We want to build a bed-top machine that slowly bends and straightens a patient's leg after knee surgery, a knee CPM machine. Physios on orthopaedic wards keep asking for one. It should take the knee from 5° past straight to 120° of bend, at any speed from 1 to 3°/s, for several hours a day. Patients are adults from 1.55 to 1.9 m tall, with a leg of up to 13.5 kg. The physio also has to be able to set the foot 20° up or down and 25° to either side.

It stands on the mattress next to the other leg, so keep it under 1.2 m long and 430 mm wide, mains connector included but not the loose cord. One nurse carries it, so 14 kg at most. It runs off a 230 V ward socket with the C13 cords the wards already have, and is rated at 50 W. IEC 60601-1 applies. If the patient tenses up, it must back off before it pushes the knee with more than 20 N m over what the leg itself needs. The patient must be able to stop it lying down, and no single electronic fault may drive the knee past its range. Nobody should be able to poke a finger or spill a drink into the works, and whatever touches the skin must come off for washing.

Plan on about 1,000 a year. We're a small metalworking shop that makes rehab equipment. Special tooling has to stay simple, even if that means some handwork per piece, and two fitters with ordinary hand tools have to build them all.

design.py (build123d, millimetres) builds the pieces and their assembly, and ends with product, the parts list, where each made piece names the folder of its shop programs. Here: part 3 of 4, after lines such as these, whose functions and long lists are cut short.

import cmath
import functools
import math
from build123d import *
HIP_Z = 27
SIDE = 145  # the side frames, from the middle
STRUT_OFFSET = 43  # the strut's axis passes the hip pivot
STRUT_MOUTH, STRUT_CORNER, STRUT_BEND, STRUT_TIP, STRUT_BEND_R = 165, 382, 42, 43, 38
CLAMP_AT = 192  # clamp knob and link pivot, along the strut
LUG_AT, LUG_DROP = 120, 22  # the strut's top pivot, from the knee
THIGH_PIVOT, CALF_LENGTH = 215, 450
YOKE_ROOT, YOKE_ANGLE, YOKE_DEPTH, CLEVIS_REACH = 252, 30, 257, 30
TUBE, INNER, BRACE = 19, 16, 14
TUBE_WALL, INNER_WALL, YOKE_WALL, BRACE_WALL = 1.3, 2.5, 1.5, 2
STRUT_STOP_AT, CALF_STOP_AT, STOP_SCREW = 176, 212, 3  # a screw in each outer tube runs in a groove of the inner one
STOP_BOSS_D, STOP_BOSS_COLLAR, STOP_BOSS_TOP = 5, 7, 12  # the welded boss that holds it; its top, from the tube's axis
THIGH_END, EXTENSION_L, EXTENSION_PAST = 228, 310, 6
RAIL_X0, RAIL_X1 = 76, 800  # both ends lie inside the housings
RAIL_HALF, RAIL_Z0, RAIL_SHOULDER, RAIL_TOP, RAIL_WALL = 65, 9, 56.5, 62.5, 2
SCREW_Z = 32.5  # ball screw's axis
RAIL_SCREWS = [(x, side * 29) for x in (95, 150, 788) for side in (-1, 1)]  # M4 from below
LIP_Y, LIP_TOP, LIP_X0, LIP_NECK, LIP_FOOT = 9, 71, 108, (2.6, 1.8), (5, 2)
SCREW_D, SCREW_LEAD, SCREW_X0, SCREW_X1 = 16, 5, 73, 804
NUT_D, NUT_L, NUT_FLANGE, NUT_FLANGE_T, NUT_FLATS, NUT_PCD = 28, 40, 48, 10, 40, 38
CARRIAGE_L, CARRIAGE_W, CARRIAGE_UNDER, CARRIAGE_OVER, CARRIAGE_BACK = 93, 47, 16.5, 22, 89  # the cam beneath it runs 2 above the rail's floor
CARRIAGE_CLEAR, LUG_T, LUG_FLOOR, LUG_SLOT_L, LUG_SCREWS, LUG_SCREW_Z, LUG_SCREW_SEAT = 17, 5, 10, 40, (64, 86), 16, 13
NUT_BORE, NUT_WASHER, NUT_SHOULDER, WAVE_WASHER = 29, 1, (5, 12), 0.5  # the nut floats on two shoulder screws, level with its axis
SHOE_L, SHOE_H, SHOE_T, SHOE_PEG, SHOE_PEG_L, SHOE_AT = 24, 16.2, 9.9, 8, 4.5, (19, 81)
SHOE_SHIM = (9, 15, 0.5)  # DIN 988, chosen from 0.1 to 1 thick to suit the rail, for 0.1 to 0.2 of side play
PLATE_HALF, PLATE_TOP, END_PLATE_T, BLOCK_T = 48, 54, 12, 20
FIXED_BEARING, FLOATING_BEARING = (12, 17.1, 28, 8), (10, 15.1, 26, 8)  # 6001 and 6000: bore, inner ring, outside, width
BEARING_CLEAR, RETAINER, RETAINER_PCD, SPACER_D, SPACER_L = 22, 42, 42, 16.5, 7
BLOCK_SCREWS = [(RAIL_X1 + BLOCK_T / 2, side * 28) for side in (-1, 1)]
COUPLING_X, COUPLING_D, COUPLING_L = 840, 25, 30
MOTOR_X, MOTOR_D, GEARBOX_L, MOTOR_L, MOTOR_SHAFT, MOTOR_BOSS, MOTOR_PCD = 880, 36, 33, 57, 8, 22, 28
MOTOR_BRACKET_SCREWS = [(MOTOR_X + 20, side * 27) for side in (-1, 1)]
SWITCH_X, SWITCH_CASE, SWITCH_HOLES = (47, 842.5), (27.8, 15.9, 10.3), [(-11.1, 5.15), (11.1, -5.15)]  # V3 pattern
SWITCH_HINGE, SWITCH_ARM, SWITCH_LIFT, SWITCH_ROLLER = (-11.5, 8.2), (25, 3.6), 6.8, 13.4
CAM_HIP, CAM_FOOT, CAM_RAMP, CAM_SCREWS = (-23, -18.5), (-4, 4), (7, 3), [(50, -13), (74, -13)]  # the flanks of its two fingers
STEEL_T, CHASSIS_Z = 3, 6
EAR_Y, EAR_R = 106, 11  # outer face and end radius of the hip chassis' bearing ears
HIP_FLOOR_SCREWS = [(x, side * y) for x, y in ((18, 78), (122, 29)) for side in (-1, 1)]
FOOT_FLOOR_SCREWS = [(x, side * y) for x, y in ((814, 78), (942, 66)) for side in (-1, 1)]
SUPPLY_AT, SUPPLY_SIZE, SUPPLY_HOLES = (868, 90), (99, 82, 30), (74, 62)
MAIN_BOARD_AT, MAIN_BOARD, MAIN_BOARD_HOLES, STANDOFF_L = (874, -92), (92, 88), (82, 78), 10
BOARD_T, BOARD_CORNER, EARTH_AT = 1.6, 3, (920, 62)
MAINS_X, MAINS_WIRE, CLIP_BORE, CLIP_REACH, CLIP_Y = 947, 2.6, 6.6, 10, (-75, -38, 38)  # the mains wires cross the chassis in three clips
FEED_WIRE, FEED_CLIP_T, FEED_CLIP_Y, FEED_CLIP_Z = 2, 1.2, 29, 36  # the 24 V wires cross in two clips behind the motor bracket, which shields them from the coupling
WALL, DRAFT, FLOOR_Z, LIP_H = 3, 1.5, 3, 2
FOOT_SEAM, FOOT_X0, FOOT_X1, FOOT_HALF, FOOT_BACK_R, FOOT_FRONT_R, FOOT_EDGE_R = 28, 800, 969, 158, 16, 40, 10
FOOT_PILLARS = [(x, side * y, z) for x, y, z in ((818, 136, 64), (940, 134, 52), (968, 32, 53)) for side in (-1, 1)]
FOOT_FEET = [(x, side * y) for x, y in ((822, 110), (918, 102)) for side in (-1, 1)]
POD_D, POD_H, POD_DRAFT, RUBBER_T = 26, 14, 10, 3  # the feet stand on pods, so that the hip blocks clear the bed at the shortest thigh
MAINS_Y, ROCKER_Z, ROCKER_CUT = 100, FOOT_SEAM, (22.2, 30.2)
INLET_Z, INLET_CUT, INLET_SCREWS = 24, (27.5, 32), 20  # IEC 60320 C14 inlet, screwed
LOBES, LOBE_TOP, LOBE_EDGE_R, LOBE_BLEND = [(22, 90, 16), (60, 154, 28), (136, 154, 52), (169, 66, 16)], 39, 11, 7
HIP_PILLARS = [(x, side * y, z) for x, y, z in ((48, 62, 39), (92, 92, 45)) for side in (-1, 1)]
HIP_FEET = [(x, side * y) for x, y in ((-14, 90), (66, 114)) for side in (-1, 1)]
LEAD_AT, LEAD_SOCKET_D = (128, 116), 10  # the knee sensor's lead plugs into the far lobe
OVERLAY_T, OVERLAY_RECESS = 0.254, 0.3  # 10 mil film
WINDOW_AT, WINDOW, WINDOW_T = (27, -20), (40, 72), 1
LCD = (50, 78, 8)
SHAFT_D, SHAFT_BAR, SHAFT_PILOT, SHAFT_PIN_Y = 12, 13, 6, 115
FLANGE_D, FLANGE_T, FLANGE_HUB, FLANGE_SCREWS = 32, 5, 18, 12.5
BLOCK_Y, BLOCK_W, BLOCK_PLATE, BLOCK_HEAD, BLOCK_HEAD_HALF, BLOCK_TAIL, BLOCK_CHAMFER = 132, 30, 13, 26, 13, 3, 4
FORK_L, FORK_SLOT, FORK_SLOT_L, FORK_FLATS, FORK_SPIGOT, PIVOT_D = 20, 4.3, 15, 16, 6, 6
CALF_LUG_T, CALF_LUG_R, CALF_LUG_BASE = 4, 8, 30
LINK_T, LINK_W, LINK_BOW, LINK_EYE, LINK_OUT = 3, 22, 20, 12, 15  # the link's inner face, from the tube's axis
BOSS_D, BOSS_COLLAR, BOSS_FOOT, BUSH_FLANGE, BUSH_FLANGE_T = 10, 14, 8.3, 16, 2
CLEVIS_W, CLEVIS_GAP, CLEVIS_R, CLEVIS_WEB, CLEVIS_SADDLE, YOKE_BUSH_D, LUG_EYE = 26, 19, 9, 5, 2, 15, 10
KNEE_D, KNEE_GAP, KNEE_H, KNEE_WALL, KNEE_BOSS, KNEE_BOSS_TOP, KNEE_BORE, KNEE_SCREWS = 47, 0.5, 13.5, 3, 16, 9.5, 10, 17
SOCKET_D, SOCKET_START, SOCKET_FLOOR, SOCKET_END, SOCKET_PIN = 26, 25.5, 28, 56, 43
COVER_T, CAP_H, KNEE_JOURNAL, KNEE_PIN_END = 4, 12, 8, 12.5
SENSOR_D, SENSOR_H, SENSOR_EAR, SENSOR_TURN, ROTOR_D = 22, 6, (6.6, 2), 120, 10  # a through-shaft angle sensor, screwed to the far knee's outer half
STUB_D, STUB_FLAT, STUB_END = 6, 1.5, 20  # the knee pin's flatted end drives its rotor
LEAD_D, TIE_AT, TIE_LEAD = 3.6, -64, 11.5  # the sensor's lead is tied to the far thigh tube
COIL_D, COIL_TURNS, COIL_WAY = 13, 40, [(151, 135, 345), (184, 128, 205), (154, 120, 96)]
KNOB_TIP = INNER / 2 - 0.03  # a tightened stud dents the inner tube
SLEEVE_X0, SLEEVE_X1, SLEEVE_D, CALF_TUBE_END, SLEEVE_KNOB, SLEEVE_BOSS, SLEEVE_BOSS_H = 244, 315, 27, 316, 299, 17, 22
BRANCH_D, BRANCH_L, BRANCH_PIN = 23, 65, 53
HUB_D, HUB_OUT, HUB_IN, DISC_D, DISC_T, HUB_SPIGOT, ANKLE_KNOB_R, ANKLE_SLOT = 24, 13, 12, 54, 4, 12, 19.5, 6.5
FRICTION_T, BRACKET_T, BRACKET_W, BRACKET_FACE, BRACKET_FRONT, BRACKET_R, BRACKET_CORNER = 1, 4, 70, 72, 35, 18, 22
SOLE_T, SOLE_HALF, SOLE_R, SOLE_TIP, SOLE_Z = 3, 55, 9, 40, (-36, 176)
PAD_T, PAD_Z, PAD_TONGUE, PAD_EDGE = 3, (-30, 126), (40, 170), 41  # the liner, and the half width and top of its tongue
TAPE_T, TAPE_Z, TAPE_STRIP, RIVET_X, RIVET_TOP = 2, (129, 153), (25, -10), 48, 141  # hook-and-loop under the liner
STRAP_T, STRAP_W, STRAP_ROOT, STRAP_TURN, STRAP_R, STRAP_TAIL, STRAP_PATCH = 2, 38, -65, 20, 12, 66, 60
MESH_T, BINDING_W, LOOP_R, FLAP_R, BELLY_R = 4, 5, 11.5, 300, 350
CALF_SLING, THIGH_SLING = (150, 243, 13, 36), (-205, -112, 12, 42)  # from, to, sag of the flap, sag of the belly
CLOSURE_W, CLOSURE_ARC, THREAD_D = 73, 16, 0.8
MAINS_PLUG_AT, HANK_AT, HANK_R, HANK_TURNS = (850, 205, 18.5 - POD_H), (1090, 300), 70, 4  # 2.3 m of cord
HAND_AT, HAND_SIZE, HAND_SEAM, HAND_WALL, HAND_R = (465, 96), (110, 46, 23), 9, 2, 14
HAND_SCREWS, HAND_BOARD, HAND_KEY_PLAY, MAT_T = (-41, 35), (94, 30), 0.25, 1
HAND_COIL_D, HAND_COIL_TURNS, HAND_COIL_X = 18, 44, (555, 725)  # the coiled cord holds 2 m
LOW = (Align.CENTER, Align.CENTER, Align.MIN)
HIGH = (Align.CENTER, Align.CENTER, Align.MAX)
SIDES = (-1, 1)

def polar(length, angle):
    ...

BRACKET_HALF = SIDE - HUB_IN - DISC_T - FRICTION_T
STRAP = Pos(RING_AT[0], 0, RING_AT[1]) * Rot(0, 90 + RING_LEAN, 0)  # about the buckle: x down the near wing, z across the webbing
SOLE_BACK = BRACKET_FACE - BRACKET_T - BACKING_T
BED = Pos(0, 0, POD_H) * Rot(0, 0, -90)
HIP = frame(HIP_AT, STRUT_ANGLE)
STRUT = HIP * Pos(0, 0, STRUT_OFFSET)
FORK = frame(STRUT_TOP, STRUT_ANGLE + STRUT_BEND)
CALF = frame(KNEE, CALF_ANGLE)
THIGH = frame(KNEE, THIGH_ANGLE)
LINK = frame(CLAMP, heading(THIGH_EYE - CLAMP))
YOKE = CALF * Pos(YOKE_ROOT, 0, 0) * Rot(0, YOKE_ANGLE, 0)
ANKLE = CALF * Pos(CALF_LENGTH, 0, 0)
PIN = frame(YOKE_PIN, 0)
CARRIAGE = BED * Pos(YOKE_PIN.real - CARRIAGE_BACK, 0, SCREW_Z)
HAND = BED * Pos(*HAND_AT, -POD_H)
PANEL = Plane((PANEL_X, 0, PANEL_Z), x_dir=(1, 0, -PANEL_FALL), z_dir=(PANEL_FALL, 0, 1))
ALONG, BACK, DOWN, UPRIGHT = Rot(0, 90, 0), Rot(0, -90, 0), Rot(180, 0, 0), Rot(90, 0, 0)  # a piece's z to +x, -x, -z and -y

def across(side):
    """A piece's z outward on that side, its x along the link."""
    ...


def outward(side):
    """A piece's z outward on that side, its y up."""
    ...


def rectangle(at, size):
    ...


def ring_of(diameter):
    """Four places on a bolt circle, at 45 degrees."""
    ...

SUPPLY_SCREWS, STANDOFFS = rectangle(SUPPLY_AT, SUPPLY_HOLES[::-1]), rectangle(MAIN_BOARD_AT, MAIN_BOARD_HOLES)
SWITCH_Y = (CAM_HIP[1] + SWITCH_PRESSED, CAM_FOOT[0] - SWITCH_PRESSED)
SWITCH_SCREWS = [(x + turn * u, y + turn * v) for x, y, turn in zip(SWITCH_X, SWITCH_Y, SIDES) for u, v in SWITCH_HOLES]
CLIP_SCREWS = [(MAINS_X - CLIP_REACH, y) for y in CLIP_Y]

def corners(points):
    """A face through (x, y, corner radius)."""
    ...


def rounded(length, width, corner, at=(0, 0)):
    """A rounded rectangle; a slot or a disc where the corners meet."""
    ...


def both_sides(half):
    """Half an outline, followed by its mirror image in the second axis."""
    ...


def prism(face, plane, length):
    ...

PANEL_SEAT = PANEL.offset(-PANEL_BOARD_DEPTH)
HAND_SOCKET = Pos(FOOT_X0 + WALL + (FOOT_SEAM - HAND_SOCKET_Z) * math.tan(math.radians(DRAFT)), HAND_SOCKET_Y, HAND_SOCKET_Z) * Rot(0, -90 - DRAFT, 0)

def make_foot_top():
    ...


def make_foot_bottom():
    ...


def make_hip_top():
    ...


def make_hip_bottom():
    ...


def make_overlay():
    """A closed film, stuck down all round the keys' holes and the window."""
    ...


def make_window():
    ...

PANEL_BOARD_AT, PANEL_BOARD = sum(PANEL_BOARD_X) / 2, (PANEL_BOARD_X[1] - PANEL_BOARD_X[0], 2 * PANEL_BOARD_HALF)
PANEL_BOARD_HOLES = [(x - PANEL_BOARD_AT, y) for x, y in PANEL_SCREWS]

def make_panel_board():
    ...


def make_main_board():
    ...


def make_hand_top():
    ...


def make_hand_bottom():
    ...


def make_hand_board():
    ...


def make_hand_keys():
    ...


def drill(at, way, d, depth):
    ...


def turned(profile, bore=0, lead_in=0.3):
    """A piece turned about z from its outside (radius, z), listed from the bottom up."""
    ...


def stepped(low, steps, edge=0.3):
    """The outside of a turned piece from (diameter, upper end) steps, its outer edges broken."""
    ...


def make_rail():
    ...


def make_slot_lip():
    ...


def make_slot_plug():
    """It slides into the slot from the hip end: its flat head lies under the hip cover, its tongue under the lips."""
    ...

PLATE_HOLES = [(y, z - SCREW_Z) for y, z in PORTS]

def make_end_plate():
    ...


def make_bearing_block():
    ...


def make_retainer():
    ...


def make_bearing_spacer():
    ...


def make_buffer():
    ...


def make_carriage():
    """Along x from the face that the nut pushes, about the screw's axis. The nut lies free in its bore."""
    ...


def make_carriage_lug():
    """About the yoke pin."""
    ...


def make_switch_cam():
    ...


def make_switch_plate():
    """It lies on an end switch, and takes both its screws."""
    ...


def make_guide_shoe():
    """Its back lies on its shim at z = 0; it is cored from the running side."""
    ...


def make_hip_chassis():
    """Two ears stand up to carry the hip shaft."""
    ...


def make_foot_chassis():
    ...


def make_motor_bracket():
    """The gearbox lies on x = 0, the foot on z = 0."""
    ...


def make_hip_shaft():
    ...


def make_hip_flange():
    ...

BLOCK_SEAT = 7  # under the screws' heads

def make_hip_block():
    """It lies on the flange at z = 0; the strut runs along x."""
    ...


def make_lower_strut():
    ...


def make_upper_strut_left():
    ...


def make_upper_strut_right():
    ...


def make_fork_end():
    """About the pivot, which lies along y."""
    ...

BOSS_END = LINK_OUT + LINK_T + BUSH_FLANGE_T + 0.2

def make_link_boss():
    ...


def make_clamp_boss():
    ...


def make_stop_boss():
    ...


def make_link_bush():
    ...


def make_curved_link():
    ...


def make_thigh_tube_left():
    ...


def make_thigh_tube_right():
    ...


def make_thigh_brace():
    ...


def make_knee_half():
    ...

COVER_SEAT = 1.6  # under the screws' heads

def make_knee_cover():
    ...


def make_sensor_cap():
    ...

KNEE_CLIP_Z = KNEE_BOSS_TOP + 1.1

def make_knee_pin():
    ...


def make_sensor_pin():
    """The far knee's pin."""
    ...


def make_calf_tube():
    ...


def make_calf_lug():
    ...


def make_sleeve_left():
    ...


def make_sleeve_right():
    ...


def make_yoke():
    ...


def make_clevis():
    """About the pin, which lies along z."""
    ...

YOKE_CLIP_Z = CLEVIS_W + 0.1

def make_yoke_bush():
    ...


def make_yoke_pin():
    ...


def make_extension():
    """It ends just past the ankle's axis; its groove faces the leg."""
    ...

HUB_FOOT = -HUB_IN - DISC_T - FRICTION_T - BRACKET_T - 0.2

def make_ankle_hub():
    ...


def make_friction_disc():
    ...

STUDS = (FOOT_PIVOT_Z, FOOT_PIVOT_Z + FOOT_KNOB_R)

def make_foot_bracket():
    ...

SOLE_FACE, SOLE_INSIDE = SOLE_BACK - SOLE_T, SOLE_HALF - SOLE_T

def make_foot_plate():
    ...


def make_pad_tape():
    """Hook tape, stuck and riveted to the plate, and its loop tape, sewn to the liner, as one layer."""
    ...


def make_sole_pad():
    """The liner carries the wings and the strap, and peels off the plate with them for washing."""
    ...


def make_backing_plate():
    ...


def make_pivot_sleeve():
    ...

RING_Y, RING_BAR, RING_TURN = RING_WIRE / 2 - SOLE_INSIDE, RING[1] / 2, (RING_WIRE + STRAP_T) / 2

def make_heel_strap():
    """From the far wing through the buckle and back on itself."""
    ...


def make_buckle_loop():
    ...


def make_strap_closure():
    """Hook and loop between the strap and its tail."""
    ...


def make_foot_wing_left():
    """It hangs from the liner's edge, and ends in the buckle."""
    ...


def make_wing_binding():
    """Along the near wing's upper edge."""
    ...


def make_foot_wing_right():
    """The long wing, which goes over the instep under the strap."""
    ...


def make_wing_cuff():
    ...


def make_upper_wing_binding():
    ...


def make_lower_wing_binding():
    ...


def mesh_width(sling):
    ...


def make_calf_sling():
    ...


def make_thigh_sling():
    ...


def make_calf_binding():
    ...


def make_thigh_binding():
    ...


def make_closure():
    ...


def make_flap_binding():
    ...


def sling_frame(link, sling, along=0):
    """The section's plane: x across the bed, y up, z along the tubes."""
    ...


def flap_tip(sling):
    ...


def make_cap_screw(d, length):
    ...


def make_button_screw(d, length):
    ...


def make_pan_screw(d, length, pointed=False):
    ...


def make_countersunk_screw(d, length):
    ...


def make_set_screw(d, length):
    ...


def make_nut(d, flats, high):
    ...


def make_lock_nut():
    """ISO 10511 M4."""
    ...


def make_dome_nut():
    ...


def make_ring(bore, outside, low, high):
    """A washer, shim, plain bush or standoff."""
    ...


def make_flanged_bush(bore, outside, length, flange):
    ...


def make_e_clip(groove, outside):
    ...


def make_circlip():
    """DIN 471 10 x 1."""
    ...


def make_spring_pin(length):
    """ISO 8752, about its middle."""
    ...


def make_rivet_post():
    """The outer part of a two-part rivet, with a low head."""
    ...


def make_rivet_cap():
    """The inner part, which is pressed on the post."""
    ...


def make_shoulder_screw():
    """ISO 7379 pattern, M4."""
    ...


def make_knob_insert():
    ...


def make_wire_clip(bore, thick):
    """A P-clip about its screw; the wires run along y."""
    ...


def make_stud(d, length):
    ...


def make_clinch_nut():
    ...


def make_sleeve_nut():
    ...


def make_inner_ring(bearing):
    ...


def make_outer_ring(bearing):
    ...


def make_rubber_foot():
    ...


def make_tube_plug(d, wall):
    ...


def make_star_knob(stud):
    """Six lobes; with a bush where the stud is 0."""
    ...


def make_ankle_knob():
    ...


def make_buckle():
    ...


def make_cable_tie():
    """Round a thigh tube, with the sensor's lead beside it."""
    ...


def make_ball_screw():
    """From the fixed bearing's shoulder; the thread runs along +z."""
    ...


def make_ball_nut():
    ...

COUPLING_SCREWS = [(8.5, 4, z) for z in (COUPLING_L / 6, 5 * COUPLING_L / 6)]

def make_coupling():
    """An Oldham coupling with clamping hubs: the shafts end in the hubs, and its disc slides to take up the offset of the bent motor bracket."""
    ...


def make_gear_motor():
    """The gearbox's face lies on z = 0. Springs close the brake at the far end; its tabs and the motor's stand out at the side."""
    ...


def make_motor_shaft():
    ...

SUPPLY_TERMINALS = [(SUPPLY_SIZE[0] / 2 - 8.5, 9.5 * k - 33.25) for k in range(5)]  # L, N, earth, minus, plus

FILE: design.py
def make_power_supply():
    length, width, high = SUPPLY_SIZE
    with BuildPart() as supply:
        Box(length, width, 4, align=LOW)
        with Locations((-8.5, 0)):
            Box(length - 17, width, high, align=LOW)
        with Locations(*[(x - 1, y) for x, y in SUPPLY_TERMINALS]):
            Box(15, 9.5, high - 13, align=LOW)
            with Locations((0, -4.75), (0, 4.75)):
                Box(15, 1.5, high - 5, align=LOW)
        with Locations(*SUPPLY_TERMINALS):
            Cylinder(3.3, high - 10.5, align=LOW)
        with Locations((SUPPLY_TERMINALS[2][0] - 1, SUPPLY_TERMINALS[2][1], high - 5)):  # the terminals' cover
            Box(15, 49, 1, align=LOW)
        with Locations((-8.5, 0, high)):
            with GridLocations(9, 9, 8, 8):
                Cylinder(2.5, 2, mode=Mode.SUBTRACT)
        add([drill((x, y, 0), (0, 0, 1), 3, 3) for x, y in rectangle((0, 0), SUPPLY_HOLES)], mode=Mode.SUBTRACT)
    return supply.part


def snaps(half, wide):
    """The two wedges that spring out behind the wall."""
    wedge = corners([(half - 0.3, -WALL - 0.5, 0), (half + 0.6, -WALL - 0.5, 0), (half - 0.3, -11, 0)])
    return [Rot(0, 0, turn) * prism(wedge, Plane.XZ.offset(-wide / 2), wide) for turn in (0, 180)]


INLET_TABS, INLET_DEPTH, INLET_MOUTH = [(-7, 3), (7, 3), (0, 7)], 24, 5  # neutral, live, earth


def c14_outline(less):
    return Pos(0, INLET_MOUTH) * corners(both_sides([(12.3 - less, less - 8.3, 1.5), (12.3 - less, 3.3 - less / 2, 1), (7.3 - less / 2, 8.3 - less, 1)]))


def make_inlet():
    """IEC 60320 C14, with its fuse drawer."""
    with BuildPart() as inlet:
        flange = corners(both_sides([(15.5, -18, 2), (INLET_SCREWS + 5.8, 0, 5), (15.5, 18, 2)]))
        add([prism(flange, Plane.XY, 3), prism(rounded(INLET_CUT[0] - 0.2, INLET_CUT[1] - 0.1, 2), Plane.XY, -INLET_DEPTH)])
        with Locations(*[(side * INLET_SCREWS, 0, 3) for side in SIDES]):
            CounterSinkHole(1.7, 3.36, 3, 90)
        add(prism(c14_outline(0), Plane.XY.offset(3), -16.5), mode=Mode.SUBTRACT)
        with Locations(*[(x, y, -INLET_DEPTH) for x, y in INLET_TABS]):
            Box(2, 4, INLET_DEPTH + 1.5, align=LOW)
            Box(0.8, 6.3, 8, align=HIGH)
        with BuildSketch(Plane.XY.offset(3)):
            with Locations((0, -10.2)):
                Rectangle(24, 8)
                Rectangle(23, 7, mode=Mode.SUBTRACT)
        extrude(amount=-1.5, mode=Mode.SUBTRACT)
    return inlet.part


CORD_END = 52


def make_cord_connector():
    """IEC 60320 C13, as it sits in the inlet."""
    with BuildPart() as connector:
        for z, wide, high, corner in ((4.5, 30, 21, 4), (28, 24, 19, 6), (36, 13, 13, 6), (CORD_END, 10, 10, 4.6)):
            with BuildSketch(Plane.XY.offset(z)):
                add(rounded(wide, high, corner, (0, INLET_MOUTH)))
        loft(ruled=True)
        add(prism(c14_outline(0.05), Plane.XY.offset(-13.5), 18))
        with Locations(*[(x, y, -13.5) for x, y in INLET_TABS]):
            Box(2, 4, 16, align=LOW, mode=Mode.SUBTRACT)
    return connector.part


def make_mains_plug():
    """CEE 7/7; the cord leaves along +z."""
    with BuildPart() as plug:
        add(turned([(17, 0), (18.5, 1), (18.5, 20), (12, 34), (6, 38), (5, CORD_END)]))
        with Locations((-9.5, 0), (9.5, 0)):
            Cylinder(2.4, 19, align=HIGH)
    return plug.part


ROCKER_TABS, ROCKER_DEPTH = [(x, side * 5.5) for x in (0, 10) for side in SIDES], 17


def make_rocker_housing():
    wide, length = ROCKER_CUT
    with BuildPart() as housing:
        add(prism(rounded(32, 25, 1), Plane.XY, 2.2))
        chamfer(housing.faces().sort_by(Axis.Z)[-1].edges(), 0.5)
        Box(length - 0.1, wide - 0.2, ROCKER_DEPTH, align=HIGH)
        add(snaps(length / 2, 10))
        with Locations((0, 0, -5.7)):
            Box(length - 2.3, wide - 1.7, 10, align=LOW, mode=Mode.SUBTRACT)
        add(drill((0, 0.4 - wide / 2, 1.1), (0, 1, 0), 1.3, wide - 0.8), mode=Mode.SUBTRACT)
        with Locations(*[(x, y, -ROCKER_DEPTH) for x, y in ROCKER_TABS]):
            Box(0.8, 6.3, 9, align=HIGH)
    return housing.part


def make_rocker():
    """About its pivot."""
    wide, reach = ROCKER_CUT[0], ROCKER_CUT[1] / 2 - 1.7
    with BuildPart() as rocker:
        with BuildSketch(Plane.XZ):
            Circle(reach)
            Polygon((0, 1.4), (-reach, 3.3), (-reach, -2), (reach, -2), (reach, 3.3), align=None, mode=Mode.INTERSECT)
        extrude(amount=wide / 2 - 1, both=True)
        add(drill((0, 0.45 - wide / 2, 0), (0, 1, 0), 1.2, wide - 0.9))
    return rocker.part


SWITCH_T, SWITCH_TAB_L = SWITCH_CASE[2], 8
SWITCH_TABS = [Pos(-9, -SWITCH_CASE[1] / 2, SWITCH_T / 2) * Rot(0, 0, -90)] + [Pos(SWITCH_CASE[0] / 2, y, SWITCH_T / 2) for y in (4.5, -1.5)]  # common, break, make


def make_switch_case():
    """The origin lies between its holes, on a broad side."""
    with BuildPart() as case:
        Box(*SWITCH_CASE, align=LOW)
        fillet(case.edges().filter_by(Axis.Z), 1)
        with Locations(*[(*SWITCH_HINGE, z) for z in (1.2, SWITCH_T - 1.2)]):
            Box(3, 2, 2.4)
        with Locations((*SWITCH_HINGE, SWITCH_T / 2)):
            Cylinder(0.75, SWITCH_T - 2, mode=Mode.SUBTRACT)
        with Locations(*SWITCH_HOLES):
            Hole(1.55)
        with Locations(*SWITCH_TABS):
            Box(SWITCH_TAB_L, 0.5, 4.8, align=(Align.MIN, Align.CENTER, Align.CENTER))
    return case.part


def make_switch_lever():
    """About its hinge."""
    reach, rise = SWITCH_ARM
    with BuildPart() as lever:
        Cylinder(0.7, SWITCH_T - 2.2)
        with Locations((reach / 2, 0.65)):
            Box(reach, 0.5, 4.4)
        with Locations(*[(reach, 0.4, side * 1.9) for side in SIDES]):
            Box(3, rise + 0.6, 0.6, align=(Align.CENTER, Align.MIN, Align.CENTER))
        with Locations(SWITCH_ARM):
            Cylinder(2.4, 3.2)
    return lever.part


def make_ring_terminal():
    with BuildPart() as terminal:
        with BuildSketch():
            Circle(4)
            Rectangle(7.5, 2.8, align=(Align.MIN, Align.CENTER))
            Circle(2.15, mode=Mode.SUBTRACT)
        extrude(amount=0.75)
        add(drill((7, 0, 1.65), (1, 0, 0), 4.3, 10))
    return terminal.part


def make_hand_socket():
    """GX12, its flange behind the wall."""
    with BuildPart() as socket:
        add(turned([(4, -10), (4, -6.5), (6, -6.5), (6, -2), (7.5, -2), (7.5, 0), (6, 0), (6, 9.1), (5.6, 9.5)]))
        add(drill((0, 0, 1), (0, 0, 1), 9.6, 9), mode=Mode.SUBTRACT)
    return socket.part


HAND_PLUG_END = 35


def make_hand_plug():
    """GX12, as it sits on its socket."""
    with BuildPart() as plug:
        add(turned([(7.5, 5.5), (7.5, 13), (6.5, 13), (6.5, 24), (4.5, 27), (4.5, HAND_PLUG_END)]))
        Cylinder(6, 9.5, align=LOW, mode=Mode.SUBTRACT)
        add(drill((0, 0, 1.5), (0, 0, 1), 9.3, 9))
    return plug.part


LEAD_FACE, LEAD_PLUG_END = 5, 28


def make_lead_socket():
    """M8, rear mount; the wall's outside is z = 0."""
    r = LEAD_SOCKET_D / 2
    with BuildPart() as socket:
        add(turned([(r, -12), (r, -WALL - 2), (6.5, -WALL - 2), (6.5, -WALL), (r, -WALL), (r, LEAD_FACE)]))
        add(drill((0, 0, LEAD_FACE - 7), (0, 0, 1), 8, 7), mode=Mode.SUBTRACT)
    return socket.part


def make_lead_plug():
    """M8, moulded on the coiled lead, as it sits in its socket."""
    return turned([(4, LEAD_FACE - 6), (4, LEAD_FACE), (4.8, LEAD_FACE), (4.8, 11), (4, 11), (4, 20), (2.9, LEAD_PLUG_END)])


def make_cord_sleeve(wall, length):
    """A strain relief that is moulded on its cord; the wall's outside is z = 0."""
    return turned([(4.2, -wall - 1.7), (4.2, -wall - 0.2), (3.2, -wall - 0.2), (3.2, 0), (4.8, 0), (4.8, 2), (3.8, 2.5), (2.9, length)], LEAD_D, 0)


def make_lcd():
    with BuildPart() as lcd:
        Box(*LCD, align=LOW)
        with Locations((0, 0, LCD[2])):
            Box(WINDOW[0] + 2, WINDOW[1] + 1, 1, mode=Mode.SUBTRACT)
    return lcd.part

def make_angle_sensor():
    """Its two ears lie on z = 0. Their holes let it centre itself on the pin before the screws are tightened."""
    wide, thick = SENSOR_EAR
    with BuildPart() as sensor:
        add(turned(stepped(0, [(SENSOR_D, SENSOR_H)])))
        with BuildSketch():
            SlotCenterToCenter(2 * KNEE_SCREWS, wide)
        extrude(amount=thick)
        with Locations(*[(side * KNEE_SCREWS, 0) for side in SIDES]):
            Hole(1.7)
        add(rotor_blank(0.05), mode=Mode.SUBTRACT)
    return sensor.part


def rotor_blank(play):
    """A collar keeps it in the sensor's case."""
    r, low, high = ROTOR_D / 2 + play, SENSOR_H / 3 - play, 2 * SENSOR_H / 3 + play
    return turned([(r, 0), (r, low), (r + 1, low), (r + 1, high), (r, high), (r, SENSOR_H)])


def make_sensor_rotor():
    """Its bore takes a 6 mm D shaft, 4.5 over the flat; a spring in it keeps the flats together."""
    with BuildPart() as rotor:
        add(rotor_blank(0))
        with BuildSketch():
            Circle(STUB_D / 2)
            with Locations((STUB_FLAT, 0)):
                Rectangle(STUB_D, STUB_D, align=(Align.MIN, Align.CENTER), mode=Mode.SUBTRACT)
        extrude(amount=SENSOR_H, mode=Mode.SUBTRACT)
    return rotor.part


# ---------------------------------------------------------------- Where the pieces sit

def at(x, y, z):
    return BED * Pos(x, y, z)


def beside(link, x, side, out=0, z=0):
    """On a side frame, or so far outside it."""
    return link * Pos(x, side * (SIDE + out), z)


END_PLATE = at(RAIL_X0, 0, SCREW_Z) * Plane((0, 0, 0), x_dir=(0, -1, 0), z_dir=(-1, 0, 0)).location
BLOCK = at(RAIL_X1, 0, SCREW_Z) * Plane.YZ.location
MOTOR = at(MOTOR_X, 0, SCREW_Z) * BACK
COUPLING = at(COUPLING_X, 0, SCREW_Z) * ALONG * Rot(0, 0, 90)
MAINS_PLUG = at(*MAINS_PLUG_AT) * ALONG * Rot(0, 0, 90)
NUT = CARRIAGE * Pos(-NUT_WASHER, 0, 0) * Plane.YZ.location
NUT_SCREWS = [CARRIAGE * Pos(0, side * NUT_PCD / 2, 0) * BACK for side in SIDES]
SWITCHES = [at(x, y, RAIL_Z0) * Rot(0, 0, turn) for x, y, turn in zip(SWITCH_X, SWITCH_Y, (180, 0))]
LEVERS = [place * Pos(*SWITCH_HINGE, SWITCH_T / 2) * Rot(0, 0, SWITCH_LIFT) for place in SWITCHES]
SUPPLY = at(*SUPPLY_AT, RAIL_Z0) * Rot(0, 0, -90)
MAIN = at(*MAIN_BOARD_AT, CHASSIS_Z + STANDOFF_L)
KEYBOARD = BED * PANEL_SEAT.location * Pos(PANEL_BOARD_AT, 0, -BOARD_T)
DISPLAY = BED * PANEL_SEAT.location * Pos(*WINDOW_AT)
FEED_CLIPS = [at(MOTOR_X, side * FEED_CLIP_Y, FEED_CLIP_Z) * ALONG * Rot(0, 0, 180) for side in SIDES]
INLET = at(FOOT_X1, MAINS_Y, INLET_Z) * Plane.YZ.location
ROCKER = at(FOOT_X1, -MAINS_Y, ROCKER_Z) * Plane.YZ.location * Rot(0, 0, 90)
EARTH = at(*EARTH_AT, RAIL_Z0)
SOCKET = BED * HAND_SOCKET
HAND_CORD = HAND * Pos(HAND_SIZE[0] / 2, 0, HAND_SEAM) * ALONG
LOBE = at(*LEAD_AT, LOBE_TOP)
HIP_SIDES = [HIP * Pos(0, side * BLOCK_Y, 0) * outward(side) for side in SIDES]
CLAMPS = [beside(STRUT, CLAMP_AT, side) * across(side) for side in SIDES]
EYES = [beside(THIGH, -THIGH_PIVOT, side) * across(side) for side in SIDES]
CALF_HALVES = [beside(CALF, 0, side) * UPRIGHT for side in SIDES]
THIGH_HALVES = [beside(THIGH, 0, side) * outward(1) for side in SIDES]
LIDS = [half * Pos(0, 0, KNEE_H) for half in CALF_HALVES + THIGH_HALVES]  # the last is the sensor's cap
SENSOR = LIDS[3] * Rot(0, 0, SENSOR_TURN)
STOPS = [beside(STRUT, STRUT_STOP_AT, side) for side in SIDES] + [beside(CALF, CALF_STOP_AT, side) * across(-side) for side in SIDES]
TIE = beside(THIGH, TIE_AT, 1) * Plane.YZ.location * Rot(0, 0, 150)
SLEEVE_KNOBS = [beside(CALF, SLEEVE_KNOB, side) * across(side) for side in SIDES]
HUBS = [beside(ANKLE, 0, side) * across(side) for side in SIDES]
SOLE = ANKLE * Plane.YZ.location
YOKE_AXLE = PIN * Pos(0, -CLEVIS_W / 2, 0) * across(1)
SLINGS = [(CALF, CALF_SLING), (THIGH, THIGH_SLING)]
M3_WASHER, M4_WASHER, M6_WASHER, RING_T = 0.5, 0.8, 1.6, 0.75
EARTH_RINGS = [EARTH * Pos(0, 0, M4_WASHER + k * RING_T) * Rot(0, 0, turn) for k, turn in enumerate((35, -35))]  # from the inlet; to the supply

# The boards' connectors, from each board's middle; no two on the main board take the same plug
MAIN_PLUGS = {"supply": (-6, 36), "motor": (26, 36), "sensor": (-26, 36), "hip switch": (-39, 22), "foot switch": (-39, 10), "hand": (-39, -8), "panel": (38, -12)}
PANEL_PLUG, HAND_PADS = (-26, -64), (42, 0)


def spot(place, *point):
    return [round(v, 3) for v in (place * Pos(*point)).position]


def way(place, *step):
    return [round(v, 5) for v in (place * Pos(*step)).position - place.position]


def copies(name, count, first=1):
    return [f"{name}-{k}" for k in range(first, first + count)]


def put(names, place=BED, towards=(0, 0, 1), travel=40):
    return {"put": [names] if isinstance(names, str) else names, "from": way(place, *towards), "travel": travel}


def lead(d, finish, *points):
    """Points are (x, y, z) in the bed frame, or (body, product point)."""
    return {"d": d, "finish": finish, "through": [list(p) if isinstance(p[0], str) else ["base", spot(BED, *p)] for p in points]}


def on(place, *point):
    return "base", spot(place, *point)


def coil():
    """The turns of the coiled lead."""
    middle, steps, points = Edge.make_spline(COIL_WAY), 6 * COIL_TURNS, []
    for k in range(steps + 1):
        along, turn = middle % (k / steps), polar((COIL_D - LEAD_D) / 2, 60 * k)
        section = Plane(middle @ (k / steps), x_dir=along.cross(Vector(0, 1, 0)), z_dir=along)
        body = ("thigh", "strut right", "base")[3 * k // (steps + 1)]  # it hangs free, and stretches evenly from 90 to 450
        points.append((body, spot(BED * section.location, turn.real, turn.imag, 0)))
    return points


def hand_coil():
    """The turns of the hand control's cord, as it lies on the bed."""
    steps, (x0, x1) = 6 * HAND_COIL_TURNS, HAND_COIL_X
    turns = [polar((HAND_COIL_D - LEAD_D) / 2, 60 * k) for k in range(steps + 1)]
    return [(x0 + (x1 - x0) * k / steps, HAND_AT[1] + turn.real, HAND_COIL_D / 2 - POD_H + turn.imag) for k, turn in enumerate(turns)]


def stitching(body, link, sling):
    """The seam that holds the hook patch under a sling's flap."""
    turns = [CLOSURE_ARC * (k / 8 - 0.5) for k in range(9)]
    widths = [CLOSURE_W * k / 8 for k in range(1, 8)]
    half = [(turn, 0) for turn in turns] + [(turns[-1], along) for along in widths]
    seam = half + [(-turn, CLOSURE_W - along) for turn, along in half] + half[:1]
    centre = sling_frame(link, sling, 2 * BINDING_W) * Pos(0, FLAP_R - sling[2])
    return [(body, spot(centre * Rot(0, 0, turn), 0, (MESH_T + THREAD_D) / 2 - FLAP_R, along)) for turn, along in seam]


def hank():
    """The spare length of the mains cord."""
    turns = [polar(HANK_R, 45 * k - 45) for k in range(8 * HANK_TURNS + 6)]
    return [(HANK_AT[0] + turn.real, HANK_AT[1] + turn.imag, 3.5 - POD_H + 0.85 * k) for k, turn in enumerate(turns)]


if __name__ == "__main__":
    slot_lip, buffer, shoe, yoke_bush, link_bush = make_slot_lip(), make_buffer(), make_guide_shoe(), make_yoke_bush(), make_link_bush()
    flange, hip_block, lower_strut, fork_end, curved_link = make_hip_flange(), make_hip_block(), make_lower_strut(), make_fork_end(), make_curved_link()
    clamp_boss, link_boss, stop_boss, knee_half, knee_cover = make_clamp_boss(), make_link_boss(), make_stop_boss(), make_knee_half(), make_knee_cover()
    calf_tube, calf_lug, extension, ankle_hub, friction_disc = make_calf_tube(), make_calf_lug(), make_extension(), make_ankle_hub(), make_friction_disc()
    calf_binding, thigh_binding, closure, flap_binding = make_calf_binding(), make_thigh_binding(), make_closure(), make_flap_binding()
    switch_case, switch_lever, rubber_foot = make_switch_case(), make_switch_lever(), make_rubber_foot()
    small_tapper, tapper, m6_washer = make_pan_screw(2.9, 9.5, True), make_pan_screw(4.2, 16, True), make_ring(6.4, 12, 0, M6_WASHER)
    knob_insert, ring_terminal, wire_clip, bracket_face = make_knob_insert(), make_ring_terminal(), make_wire_clip(CLIP_BORE, 1), BRACKET_FACE + 0.2
    m3_washer, feed_clip, switch_plate = make_ring(3.2, 7, 0, M3_WASHER), make_wire_clip(2 * FEED_WIRE, FEED_CLIP_T), make_switch_plate()
    near_wing = ANKLE * Pos(0, PAD_T - SOLE_INSIDE, 0) * UPRIGHT

    assembly = Compound(children=[
        BED * make_rail(),  # Rail-1
        *[at((LIP_X0 + RAIL_X1) / 2, side * LIP_Y, RAIL_TOP) * Rot(0, 0, 90 - 90 * side) * slot_lip for side in SIDES],  # Slot lip
        BED * make_slot_plug(),  # Slot plug-1
        END_PLATE * make_end_plate(),  # End plate-1
        BLOCK * make_bearing_block(),  # Bearing block-1
        BLOCK * Pos(0, 0, BLOCK_T) * make_retainer(),  # Bearing retainer-1
        *[plate * DOWN * buffer for plate in (END_PLATE, BLOCK)],  # Buffer
        *[END_PLATE * Pos(*hole, END_PLATE_T) * make_cap_screw(5, 20) for hole in PLATE_HOLES],  # End plate screw
        *[BLOCK * Pos(*hole, BLOCK_T) * make_cap_screw(5, 30) for hole in PLATE_HOLES],  # Block screw
        *[BLOCK * Pos(*hole, BLOCK_T + STEEL_T) * make_cap_screw(4, 10) for hole in ring_of(RETAINER_PCD)],  # Retainer screw
        *[BLOCK * Pos(0, 0, BLOCK_T - k * FIXED_BEARING[3]) * make_outer_ring(FIXED_BEARING) for k in (2, 1)],  # Fixed bearing outer ring
        *[BLOCK * Pos(0, 0, BLOCK_T - k * FIXED_BEARING[3]) * make_inner_ring(FIXED_BEARING) for k in (2, 1)],  # Fixed bearing inner ring
        END_PLATE * Pos(0, 0, RAIL_X0 - SCREW_X0) * make_outer_ring(FLOATING_BEARING),  # Floating bearing outer ring-1
        END_PLATE * Pos(0, 0, RAIL_X0 - SCREW_X0) * make_inner_ring(FLOATING_BEARING),  # Floating bearing inner ring-1
        END_PLATE * Pos(0, 0, RAIL_X0 - SCREW_X0 + FLOATING_BEARING[3]) * make_circlip(),  # Screw circlip-1
        at(SCREW_X1, 0, SCREW_Z) * BACK * make_ball_screw(),  # Ball screw-1
        BLOCK * Pos(0, 0, BLOCK_T) * make_bearing_spacer(),  # Bearing spacer-1
        *[BLOCK * Pos(0, 0, BLOCK_T + SPACER_L + z) * make_nut(12, 18, 6) for z in (0, 6)],  # Lock nut
        COUPLING * make_coupling(),  # Coupling-1
        *[COUPLING * Pos(*seat) * across(1) * make_cap_screw(3, 12) for seat in COUPLING_SCREWS],  # Coupling screw
        MOTOR * make_gear_motor(),  # Gear motor-1
        MOTOR * make_motor_shaft(),  # Motor shaft-1
        at(MOTOR_X, 0, RAIL_Z0) * make_motor_bracket(),  # Motor bracket-1
        *[MOTOR * Pos(*hole, STEEL_T) * make_cap_screw(3, 8) for hole in ring_of(MOTOR_PCD)],  # Motor screw
        *[at(*hole, RAIL_Z0 + STEEL_T) * make_pan_screw(3, 6) for hole in MOTOR_BRACKET_SCREWS],  # Bracket screw
        *[place * feed_clip for place in FEED_CLIPS],  # Feed clip
        *[place * Pos(0, 0, 2 * FEED_CLIP_T) * make_pan_screw(4, 5) for place in FEED_CLIPS],  # Feed clip screw
        *[place * switch_case for place in SWITCHES],  # End switch
        *[place * switch_lever for place in LEVERS],  # Switch lever
        *[place * Pos(0, 0, SWITCH_T) * switch_plate for place in SWITCHES],  # Switch plate
        *[at(*hole, CHASSIS_Z) * DOWN * m3_washer for hole in SWITCH_SCREWS],  # Switch washer
        *[at(*hole, CHASSIS_Z - M3_WASHER) * DOWN * make_pan_screw(3, 16) for hole in SWITCH_SCREWS],  # Switch screw

        NUT * make_ball_nut(),  # Ball nut-1
        CARRIAGE * make_carriage(),  # Carriage-1
        *[place * make_ring(5.3, 10, 0, NUT_WASHER) for place in NUT_SCREWS],  # Nut washer
        *[place * Pos(0, 0, NUT_WASHER + NUT_FLANGE_T) * make_ring(5.3, 9, 0, WAVE_WASHER) for place in NUT_SCREWS],  # Nut spring
        *[place * Pos(0, 0, NUT_SHOULDER[1]) * make_shoulder_screw() for place in NUT_SCREWS],  # Nut screw
        CARRIAGE * Pos(0, 0, -CARRIAGE_UNDER - STEEL_T) * make_switch_cam(),  # Switch cam-1
        *[CARRIAGE * Pos(*hole, 0.09 - CARRIAGE_UNDER - STEEL_T) * DOWN * make_countersunk_screw(3, 8) for hole in CAM_SCREWS],  # Cam screw
        *[CARRIAGE * Pos(x, side * CARRIAGE_W / 2, 0) * across(side) * make_ring(*SHOE_SHIM[:2], 0, SHOE_SHIM[2]) for side in SIDES for x in SHOE_AT],  # Shoe shim
        *[CARRIAGE * Pos(x, side * (CARRIAGE_W / 2 + SHOE_SHIM[2]), 0) * across(side) * shoe for side in SIDES for x in SHOE_AT],  # Guide shoe
        PIN * UPRIGHT * make_carriage_lug(),  # Carriage lug-1
        *[CARRIAGE * Pos(x, -LUG_SCREW_SEAT, LUG_SCREW_Z) * UPRIGHT * make_cap_screw(4, 25) for x in LUG_SCREWS],  # Lug screw
        *[PIN * Pos(0, side * LUG_T / 2, 0) * across(side) * yoke_bush for side in SIDES],  # Yoke bush

        BED * make_hip_chassis(),  # Hip chassis-1
        BED * make_foot_chassis(),  # Foot chassis-1
        *[at(*hole, CHASSIS_Z) * DOWN * make_button_screw(4, 8) for hole in RAIL_SCREWS],  # Rail screw
        *[at(*hole, CHASSIS_Z) * DOWN * make_button_screw(5, 12) for hole in BLOCK_SCREWS],  # Chassis screw
        *[at(0, side * EAR_Y, HIP_Z) * across(side) * make_flanged_bush(SHAFT_D, SHAFT_D + 2, 9, 20) for side in SIDES],  # Hip bush
        SUPPLY * make_power_supply(),  # Power supply-1
        *[at(*hole, CHASSIS_Z) * DOWN * make_pan_screw(3, 5) for hole in SUPPLY_SCREWS],  # Supply screw
        *[at(*hole, CHASSIS_Z) * make_ring(3, 4.2, 0, STANDOFF_L) for hole in STANDOFFS],  # Standoff
        MAIN * make_main_board(),  # Main board-1
        *[at(*hole, CHASSIS_Z + STANDOFF_L + BOARD_T) * make_pan_screw(3, 6) for hole in STANDOFFS],  # Board screw
        EARTH * Pos(0, 0, -STEEL_T) * make_stud(4, 12),  # Earth stud-1
        *[EARTH * Pos(0, 0, z) * make_ring(4.3, 9, 0, M4_WASHER) for z in (0, M4_WASHER + 2 * RING_T)],  # Earth washer
        *[place * ring_terminal for place in EARTH_RINGS],  # Earth terminal
        EARTH * Pos(0, 0, 2 * (M4_WASHER + RING_T)) * make_lock_nut(),  # Earth nut-1
        *[at(*hole, RAIL_Z0) * wire_clip for hole in CLIP_SCREWS],  # Wire clip
        *[at(*hole, RAIL_Z0 + 2) * make_pan_screw(4, 5) for hole in CLIP_SCREWS],  # Clip screw

        BED * make_hip_bottom(),  # Hip housing bottom-1
        BED * make_hip_top(),  # Hip housing top-1
        BED * make_foot_bottom(),  # Foot housing bottom-1
        BED * make_foot_top(),  # Foot housing top-1
        *[at(*hole, FLOOR_Z) * DOWN * make_countersunk_screw(3, 6) for hole in HIP_FLOOR_SCREWS + FOOT_FLOOR_SCREWS],  # Floor screw
        *[at(x, y, z - WALL) * DOWN * tapper for x, y, z in HIP_PILLARS + FOOT_PILLARS],  # Housing screw
        *[at(*place, FLOOR_Z - POD_H) * rubber_foot for place in HIP_FEET + FOOT_FEET],  # Rubber foot
        LOBE * make_lead_socket(),  # Lead socket-1
        LOBE * make_nut(LEAD_SOCKET_D, 12, 2.5),  # Lead socket nut-1
        LOBE * make_lead_plug(),  # Lead plug-1
        INLET * make_inlet(),  # Mains inlet-1
        *[INLET * Pos(side * INLET_SCREWS, 0, 3) * make_countersunk_screw(3, 10) for side in SIDES],  # Inlet screw
        *[INLET * Pos(side * INLET_SCREWS, 0, -WALL - lean) * DOWN * make_nut(3, 5.5, 2.4) for side, lean in zip(SIDES, (0.18, 0.4))],  # Inlet nut
        INLET * make_cord_connector(),  # Mains cord connector-1
        MAINS_PLUG * make_mains_plug(),  # Mains plug-1
        ROCKER * make_rocker_housing(),  # Mains switch-1
        ROCKER * Pos(0, 0, 1.1) * Rot(0, -8, 0) * make_rocker(),  # Mains rocker-1
        SOCKET * make_hand_socket(),  # Hand control socket-1
        SOCKET * Pos(0, 0, WALL) * make_nut(12, 14, 2.4),  # Socket nut-1
        SOCKET * make_hand_plug(),  # Hand control plug-1
        BED * PANEL.offset(-OVERLAY_RECESS).location * make_overlay(),  # Keypad overlay-1
        BED * PANEL.offset(-OVERLAY_RECESS - WINDOW_T).location * make_window(),  # Display window-1
        KEYBOARD * make_panel_board(),  # Panel board-1
        DISPLAY * make_lcd(),  # Display-1
        *[KEYBOARD * Pos(*hole) * DOWN * make_pan_screw(2.9, 8, True) for hole in PANEL_BOARD_HOLES],  # Panel screw

        HAND * make_hand_bottom(),  # Hand control bottom-1
        HAND * make_hand_top(),  # Hand control top-1
        HAND * Pos(0, 0, HAND_SEAM) * make_hand_board(),  # Hand control board-1
        HAND * make_hand_keys(),  # Hand control keys-1
        HAND_CORD * make_cord_sleeve(HAND_WALL + 0.1, 18),  # Hand control sleeve-1
        *[HAND * Pos(x, 0, HAND_SEAM - HAND_WALL) * DOWN * small_tapper for x in HAND_SCREWS],  # Hand control screw

        HIP * across(1) * make_hip_shaft(),  # Hip shaft-1
        *[place * flange for place in HIP_SIDES],  # Hip flange
        *[HIP * Pos(0, side * SHAFT_PIN_Y, 0) * ALONG * make_spring_pin(18) for side in SIDES],  # Flange pin
        *[place * hip_block for place in HIP_SIDES],  # Hip block
        *[place * Pos(0, k * FLANGE_SCREWS, BLOCK_SEAT) * make_cap_screw(4, 12) for place in HIP_SIDES for k in SIDES],  # Hip block screw
        *[place * Pos(0, STRUT_OFFSET, 0) * DOWN * make_set_screw(5, 5) for place in HIP_SIDES],  # Strut set screw
        *[beside(STRUT, -BLOCK_W / 2, side) * lower_strut for side in SIDES],  # Lower strut
        *[beside(STRUT, -BLOCK_W / 2, side) * BACK * make_tube_plug(INNER, INNER_WALL) for side in SIDES],  # Strut plug
        beside(STRUT, STRUT_MOUTH, -1) * UPRIGHT * make_upper_strut_left(),  # Upper strut left-1
        beside(STRUT, STRUT_MOUTH, 1) * UPRIGHT * make_upper_strut_right(),  # Upper strut right-1
        *[place * stop_boss for place in STOPS],  # Stop boss
        *[place * Pos(0, 0, STOP_BOSS_TOP) * make_pan_screw(STOP_SCREW, 5) for place in STOPS],  # Stop screw
        *[beside(FORK, 0, side) * ALONG * fork_end for side in SIDES],  # Fork end
        *[beside(FORK, 0, side, -FORK_FLATS / 2) * across(-side) * make_sleeve_nut() for side in SIDES],  # Pivot sleeve nut
        *[beside(FORK, 0, side, FORK_FLATS / 2) * across(side) * make_button_screw(4, 10) for side in SIDES],  # Pivot screw
        *[place * clamp_boss for place in CLAMPS],  # Clamp boss
        *[place * Pos(0, 0, BOSS_END) * make_circlip() for place in CLAMPS],  # Link circlip
        *[place * Pos(0, 0, KNOB_TIP + 20) * make_star_knob(20) for place in CLAMPS],  # Thigh length knob
        *[beside(LINK, 0, side, LINK_OUT + LINK_T / 2) * UPRIGHT * curved_link for side in SIDES],  # Curved link
        *[place * Pos(0, 0, LINK_OUT + LINK_T) * link_bush for place in CLAMPS + EYES],  # Link bush

        beside(THIGH, 0, -1) * make_thigh_tube_left(),  # Thigh tube left-1
        beside(THIGH, 0, 1) * make_thigh_tube_right(),  # Thigh tube right-1
        THIGH * Pos(-THIGH_PIVOT, 0, 0) * make_thigh_brace(),  # Thigh brace-1
        *[place * link_boss for place in EYES],  # Link boss
        *[place * Pos(0, 0, BOSS_END) * m6_washer for place in EYES],  # Link washer
        *[place * Pos(0, 0, BOSS_END + M6_WASHER) * make_button_screw(6, 10) for place in EYES],  # Link screw
        *[beside(THIGH, -THIGH_END, side) * BACK * make_tube_plug(TUBE, TUBE_WALL) for side in SIDES],  # Tube plug
        *[place * knee_half for place in CALF_HALVES + THIGH_HALVES],  # Knee half
        *[place * Pos(SOCKET_PIN, 0, 0) * across(1) * make_spring_pin(24) for place in CALF_HALVES + THIGH_HALVES],  # Socket pin
        CALF_HALVES[0] * DOWN * make_knee_pin(),  # Knee pin-1
        CALF_HALVES[1] * DOWN * make_sensor_pin(),  # Sensor pin-1
        *[place * Pos(0, 0, KNEE_GAP) * DOWN * make_flanged_bush(KNEE_JOURNAL, KNEE_BORE, 10, 15) for place in THIGH_HALVES],  # Knee bush
        *[place * Pos(0, 0, KNEE_BOSS_TOP) * make_ring(KNEE_JOURNAL, 14, 0, 1) for place in THIGH_HALVES],  # Knee shim
        *[place * Pos(0, 0, KNEE_CLIP_Z) * Rot(0, 0, 90) * make_e_clip(6, 12) for place in THIGH_HALVES],  # Knee clip
        *[place * knee_cover for place in LIDS[:3]],  # Knee cover
        LIDS[3] * make_sensor_cap(),  # Sensor cap-1
        *[place * Pos(k * KNEE_SCREWS, 0, COVER_SEAT) * small_tapper for place in LIDS for k in SIDES],  # Cover screw
        CALF_HALVES[1] * DOWN * Pos(0, 0, KNEE_H) * make_sensor_rotor(),  # Sensor rotor-1
        SENSOR * make_angle_sensor(),  # Angle sensor-1
        *[SENSOR * Pos(k * KNEE_SCREWS, 0, SENSOR_EAR[1]) * small_tapper for k in SIDES],  # Sensor screw
        TIE * make_cable_tie(),  # Cable tie-1

        *[beside(CALF, 0, side) * Rot(90 - 90 * side, 0, 0) * calf_tube for side in SIDES],  # Calf tube
        *[beside(CALF, LUG_AT, side, 0, -LUG_DROP) * UPRIGHT * calf_lug for side in SIDES],  # Calf lug
        *[beside(FORK, 0, side) * UPRIGHT * make_ring(PIVOT_D + 0.02, PIVOT_D + 2, -CALF_LUG_T / 2, CALF_LUG_T / 2) for side in SIDES],  # Lug bush
        beside(YOKE, 0, -1) * UPRIGHT * make_sleeve_left(),  # Sleeve left-1
        beside(YOKE, 0, 1) * UPRIGHT * make_sleeve_right(),  # Sleeve right-1
        *[place * Pos(0, 0, BOSS_FOOT) * knob_insert for place in SLEEVE_KNOBS],  # Knob insert
        *[place * Pos(0, 0, KNOB_TIP + 16) * make_star_knob(16) for place in SLEEVE_KNOBS],  # Calf length knob
        YOKE * make_yoke(),  # Yoke-1
        *[beside(YOKE, BRANCH_PIN, side) * UPRIGHT * make_spring_pin(20) for side in SIDES],  # Branch pin
        YOKE * Pos(YOKE_DEPTH + CLEVIS_REACH, 0, 0) * UPRIGHT * make_clevis(),  # Clevis-1
        YOKE_AXLE * make_yoke_pin(),  # Yoke pin-1
        YOKE_AXLE * Pos(0, 0, YOKE_CLIP_Z) * make_e_clip(5, 11),  # Yoke clip-1

        *[beside(ANKLE, 0, side) * Rot(90 - 90 * side, 0, 0) * extension for side in SIDES],  # Extension
        *[place * ankle_hub for place in HUBS],  # Ankle hub
        *[place * Pos(0, 0, HUB_FOOT) * DOWN * make_ring(6.4, 18, 0, M6_WASHER) for place in HUBS],  # Hub washer
        *[place * Pos(0, 0, HUB_FOOT - M6_WASHER) * DOWN * make_button_screw(6, 20) for place in HUBS],  # Hub screw
        ANKLE * make_foot_bracket(),  # Foot bracket-1
        *[place * Pos(0, 0, BRACKET_HALF - SIDE) * friction_disc for place in HUBS],  # Friction disc

        *[place * Pos(ANKLE_KNOB_R, 0, BRACKET_HALF - BRACKET_T - SIDE) * DOWN * make_clinch_nut() for place in HUBS],  # Clinch nut
        *[place * Pos(ANKLE_KNOB_R, 0, -HUB_IN) * make_ankle_knob() for place in HUBS],  # Ankle knob
        ANKLE * make_foot_plate(),  # Foot plate-1
        SOLE * Pos(0, 0, SOLE_BACK) * make_backing_plate(),  # Backing plate-1
        SOLE * Pos(0, STUDS[0], SOLE_BACK - SOLE_T) * make_stud(6, 16),  # Pivot stud-1
        SOLE * Pos(0, STUDS[1], SOLE_BACK - SOLE_T) * make_stud(6, 20),  # Clamp stud-1
        SOLE * Pos(0, STUDS[0], BRACKET_FACE - BRACKET_T) * make_pivot_sleeve(),  # Pivot sleeve-1
        *[SOLE * Pos(0, z, face) * m6_washer for z, face in zip(STUDS, (bracket_face, BRACKET_FACE))],  # Foot washer
        SOLE * Pos(0, STUDS[0], bracket_face + M6_WASHER) * make_dome_nut(),  # Dome nut-1
        SOLE * Pos(0, STUDS[1], BRACKET_FACE + M6_WASHER) * make_star_knob(0),  # Foot knob-1
        ANKLE * make_pad_tape(),  # Pad tape-1
        *[ANKLE * Pos(RIVET_X, side * SOLE_HALF, RIVET_TOP) * across(side) * make_rivet_post() for side in SIDES],  # Pad rivet
        *[ANKLE * Pos(RIVET_X, side * (SOLE_INSIDE - TAPE_T), RIVET_TOP) * across(-side) * make_rivet_cap() for side in SIDES],  # Rivet cap
        ANKLE * make_sole_pad(),  # Sole pad-1
        near_wing * make_foot_wing_left(),  # Foot wing left-1
        near_wing * make_wing_binding(),  # Wing binding-1
        ANKLE * make_wing_cuff(),  # Wing cuff-1
        ANKLE * make_foot_wing_right(),  # Foot wing right-1
        ANKLE * make_upper_wing_binding(),  # Upper wing binding-1
        ANKLE * make_lower_wing_binding(),  # Lower wing binding-1
        ANKLE * STRAP * Pos(0, RING_Y, 0) * Rot(90, 0, 90) * make_buckle(),  # Buckle-1
        ANKLE * STRAP * Pos(0, 0, -STRAP_W / 2) * make_buckle_loop(),  # Buckle loop-1
        ANKLE * STRAP * Pos(0, 0, -STRAP_W / 2) * make_heel_strap(),  # Heel strap-1
        ANKLE * STRAP * Pos(STRAP_TURN + STRAP_R + STRAP_T / 2, RING_Y + RING_TURN + STRAP_R + STRAP_TAIL - STRAP_PATCH, 0) * ALONG * make_strap_closure(),  # Strap closure-1

        sling_frame(CALF, CALF_SLING, BINDING_W) * make_calf_sling(),  # Calf sling-1
        sling_frame(THIGH, THIGH_SLING, BINDING_W) * make_thigh_sling(),  # Thigh sling-1
        *[sling_frame(CALF, CALF_SLING, along) * calf_binding for along in (0, BINDING_W + mesh_width(CALF_SLING))],  # Calf binding
        *[sling_frame(THIGH, THIGH_SLING, along) * thigh_binding for along in (0, BINDING_W + mesh_width(THIGH_SLING))],  # Thigh binding
        *[sling_frame(link, sling) * flap_tip(sling) * flap_binding for link, sling in SLINGS],  # Flap binding
        *[sling_frame(link, sling, 2 * BINDING_W) * Pos(0, -sling[2]) * closure for link, sling in SLINGS],  # Sling closure
    ])

    def made(material, finish, **more):
        return {"material": material, "finish": finish, **more}

    def unit(name, material, finish, grams, **more):
        return {"bought": name, "material": material, "finish": finish, "grams": grams, **more}

    def thread(male, d, pitch, start, end):
        return {"male": male, "d": d, "pitch": pitch, "from": list(start), "to": list(end)}

    STAINLESS, MILLED, SHEET = "stainless steel 304", "aluminium 6061-T6", "steel DC01"
    polished, anodised, zinc = made(STAINLESS, "polished stainless steel"), made(MILLED, "aluminium"), made(SHEET, "zinc steel")
    turned_stainless, brass, nylon = made("stainless steel 303", "stainless steel"), made("brass C360", "brass"), made("PA6-GF30", "black plastic")
    white, beige = made("ABS V0", "#f6f4f5 plastic"), made("ABS V0", "#cdbfb9 plastic")
    mesh, tape, board = made("fabric", "#827b85 fabric"), made("fabric", "black fabric"), made("FR4", "green")
    made_pieces = {
        "Rail": made("aluminium 6063-T6", "aluminium"), "Slot lip": made("rubber EPDM", "black rubber"), "Slot plug": made("rubber EPDM", "black rubber"),
        "End plate": anodised, "Bearing block": anodised, "Bearing retainer": zinc, "Buffer": made("rubber NBR", "black rubber"),
        "Bearing spacer": turned_stainless, "Motor bracket": zinc, "Carriage": anodised, "Guide shoe": made("acetal (POM)", "white plastic"),
        "Carriage lug": made(STAINLESS, "stainless steel"), "Yoke bush": brass, "Switch cam": zinc, "Switch plate": zinc, "Hip chassis": zinc, "Foot chassis": zinc,
        "Hip housing bottom": beige, "Hip housing top": white, "Foot housing bottom": beige, "Foot housing top": white,
        "Keypad overlay": made("PET", "#bdb8e0 plastic"), "Display window": made("acrylic", "#14141a plastic"),
        "Main board": board, "Panel board": board, "Hand control board": board,
        "Hand control bottom": beige, "Hand control top": white, "Hand control keys": made("silicone", "#3d4468 rubber"),
        "Hip shaft": turned_stainless, "Hip flange": turned_stainless, "Hip block": anodised, "Lower strut": polished,
        "Upper strut left": polished, "Upper strut right": polished, "Fork end": polished, "Clamp boss": polished, "Link boss": polished, "Stop boss": polished,
        "Curved link": polished, "Link bush": brass, "Thigh tube left": polished, "Thigh tube right": polished, "Thigh brace": polished,
        "Knee half": nylon, "Knee pin": turned_stainless, "Sensor pin": turned_stainless, "Knee cover": nylon, "Sensor cap": nylon,
        "Calf tube": polished, "Calf lug": polished, "Sleeve left": nylon, "Sleeve right": nylon, "Yoke": polished, "Clevis": polished, "Yoke pin": turned_stainless,
        "Extension": polished, "Ankle hub": anodised, "Foot bracket": made("aluminium 5052-H32", "aluminium"), "Friction disc": made("rubber NBR", "#c4c0c2 rubber"),
        "Foot plate": made("aluminium 5052-H32", "black paint"), "Backing plate": made("acetal (POM)", "black plastic"), "Pivot sleeve": brass,
        "Pad tape": tape, "Sole pad": tape, "Foot wing left": mesh, "Foot wing right": mesh, "Wing cuff": mesh, "Wing binding": tape, "Upper wing binding": tape, "Lower wing binding": tape,
        "Heel strap": tape, "Buckle loop": tape, "Strap closure": tape,
        "Calf sling": mesh, "Thigh sling": mesh, "Calf binding": tape, "Thigh binding": tape, "Flap binding": tape, "Sling closure": tape,
    }
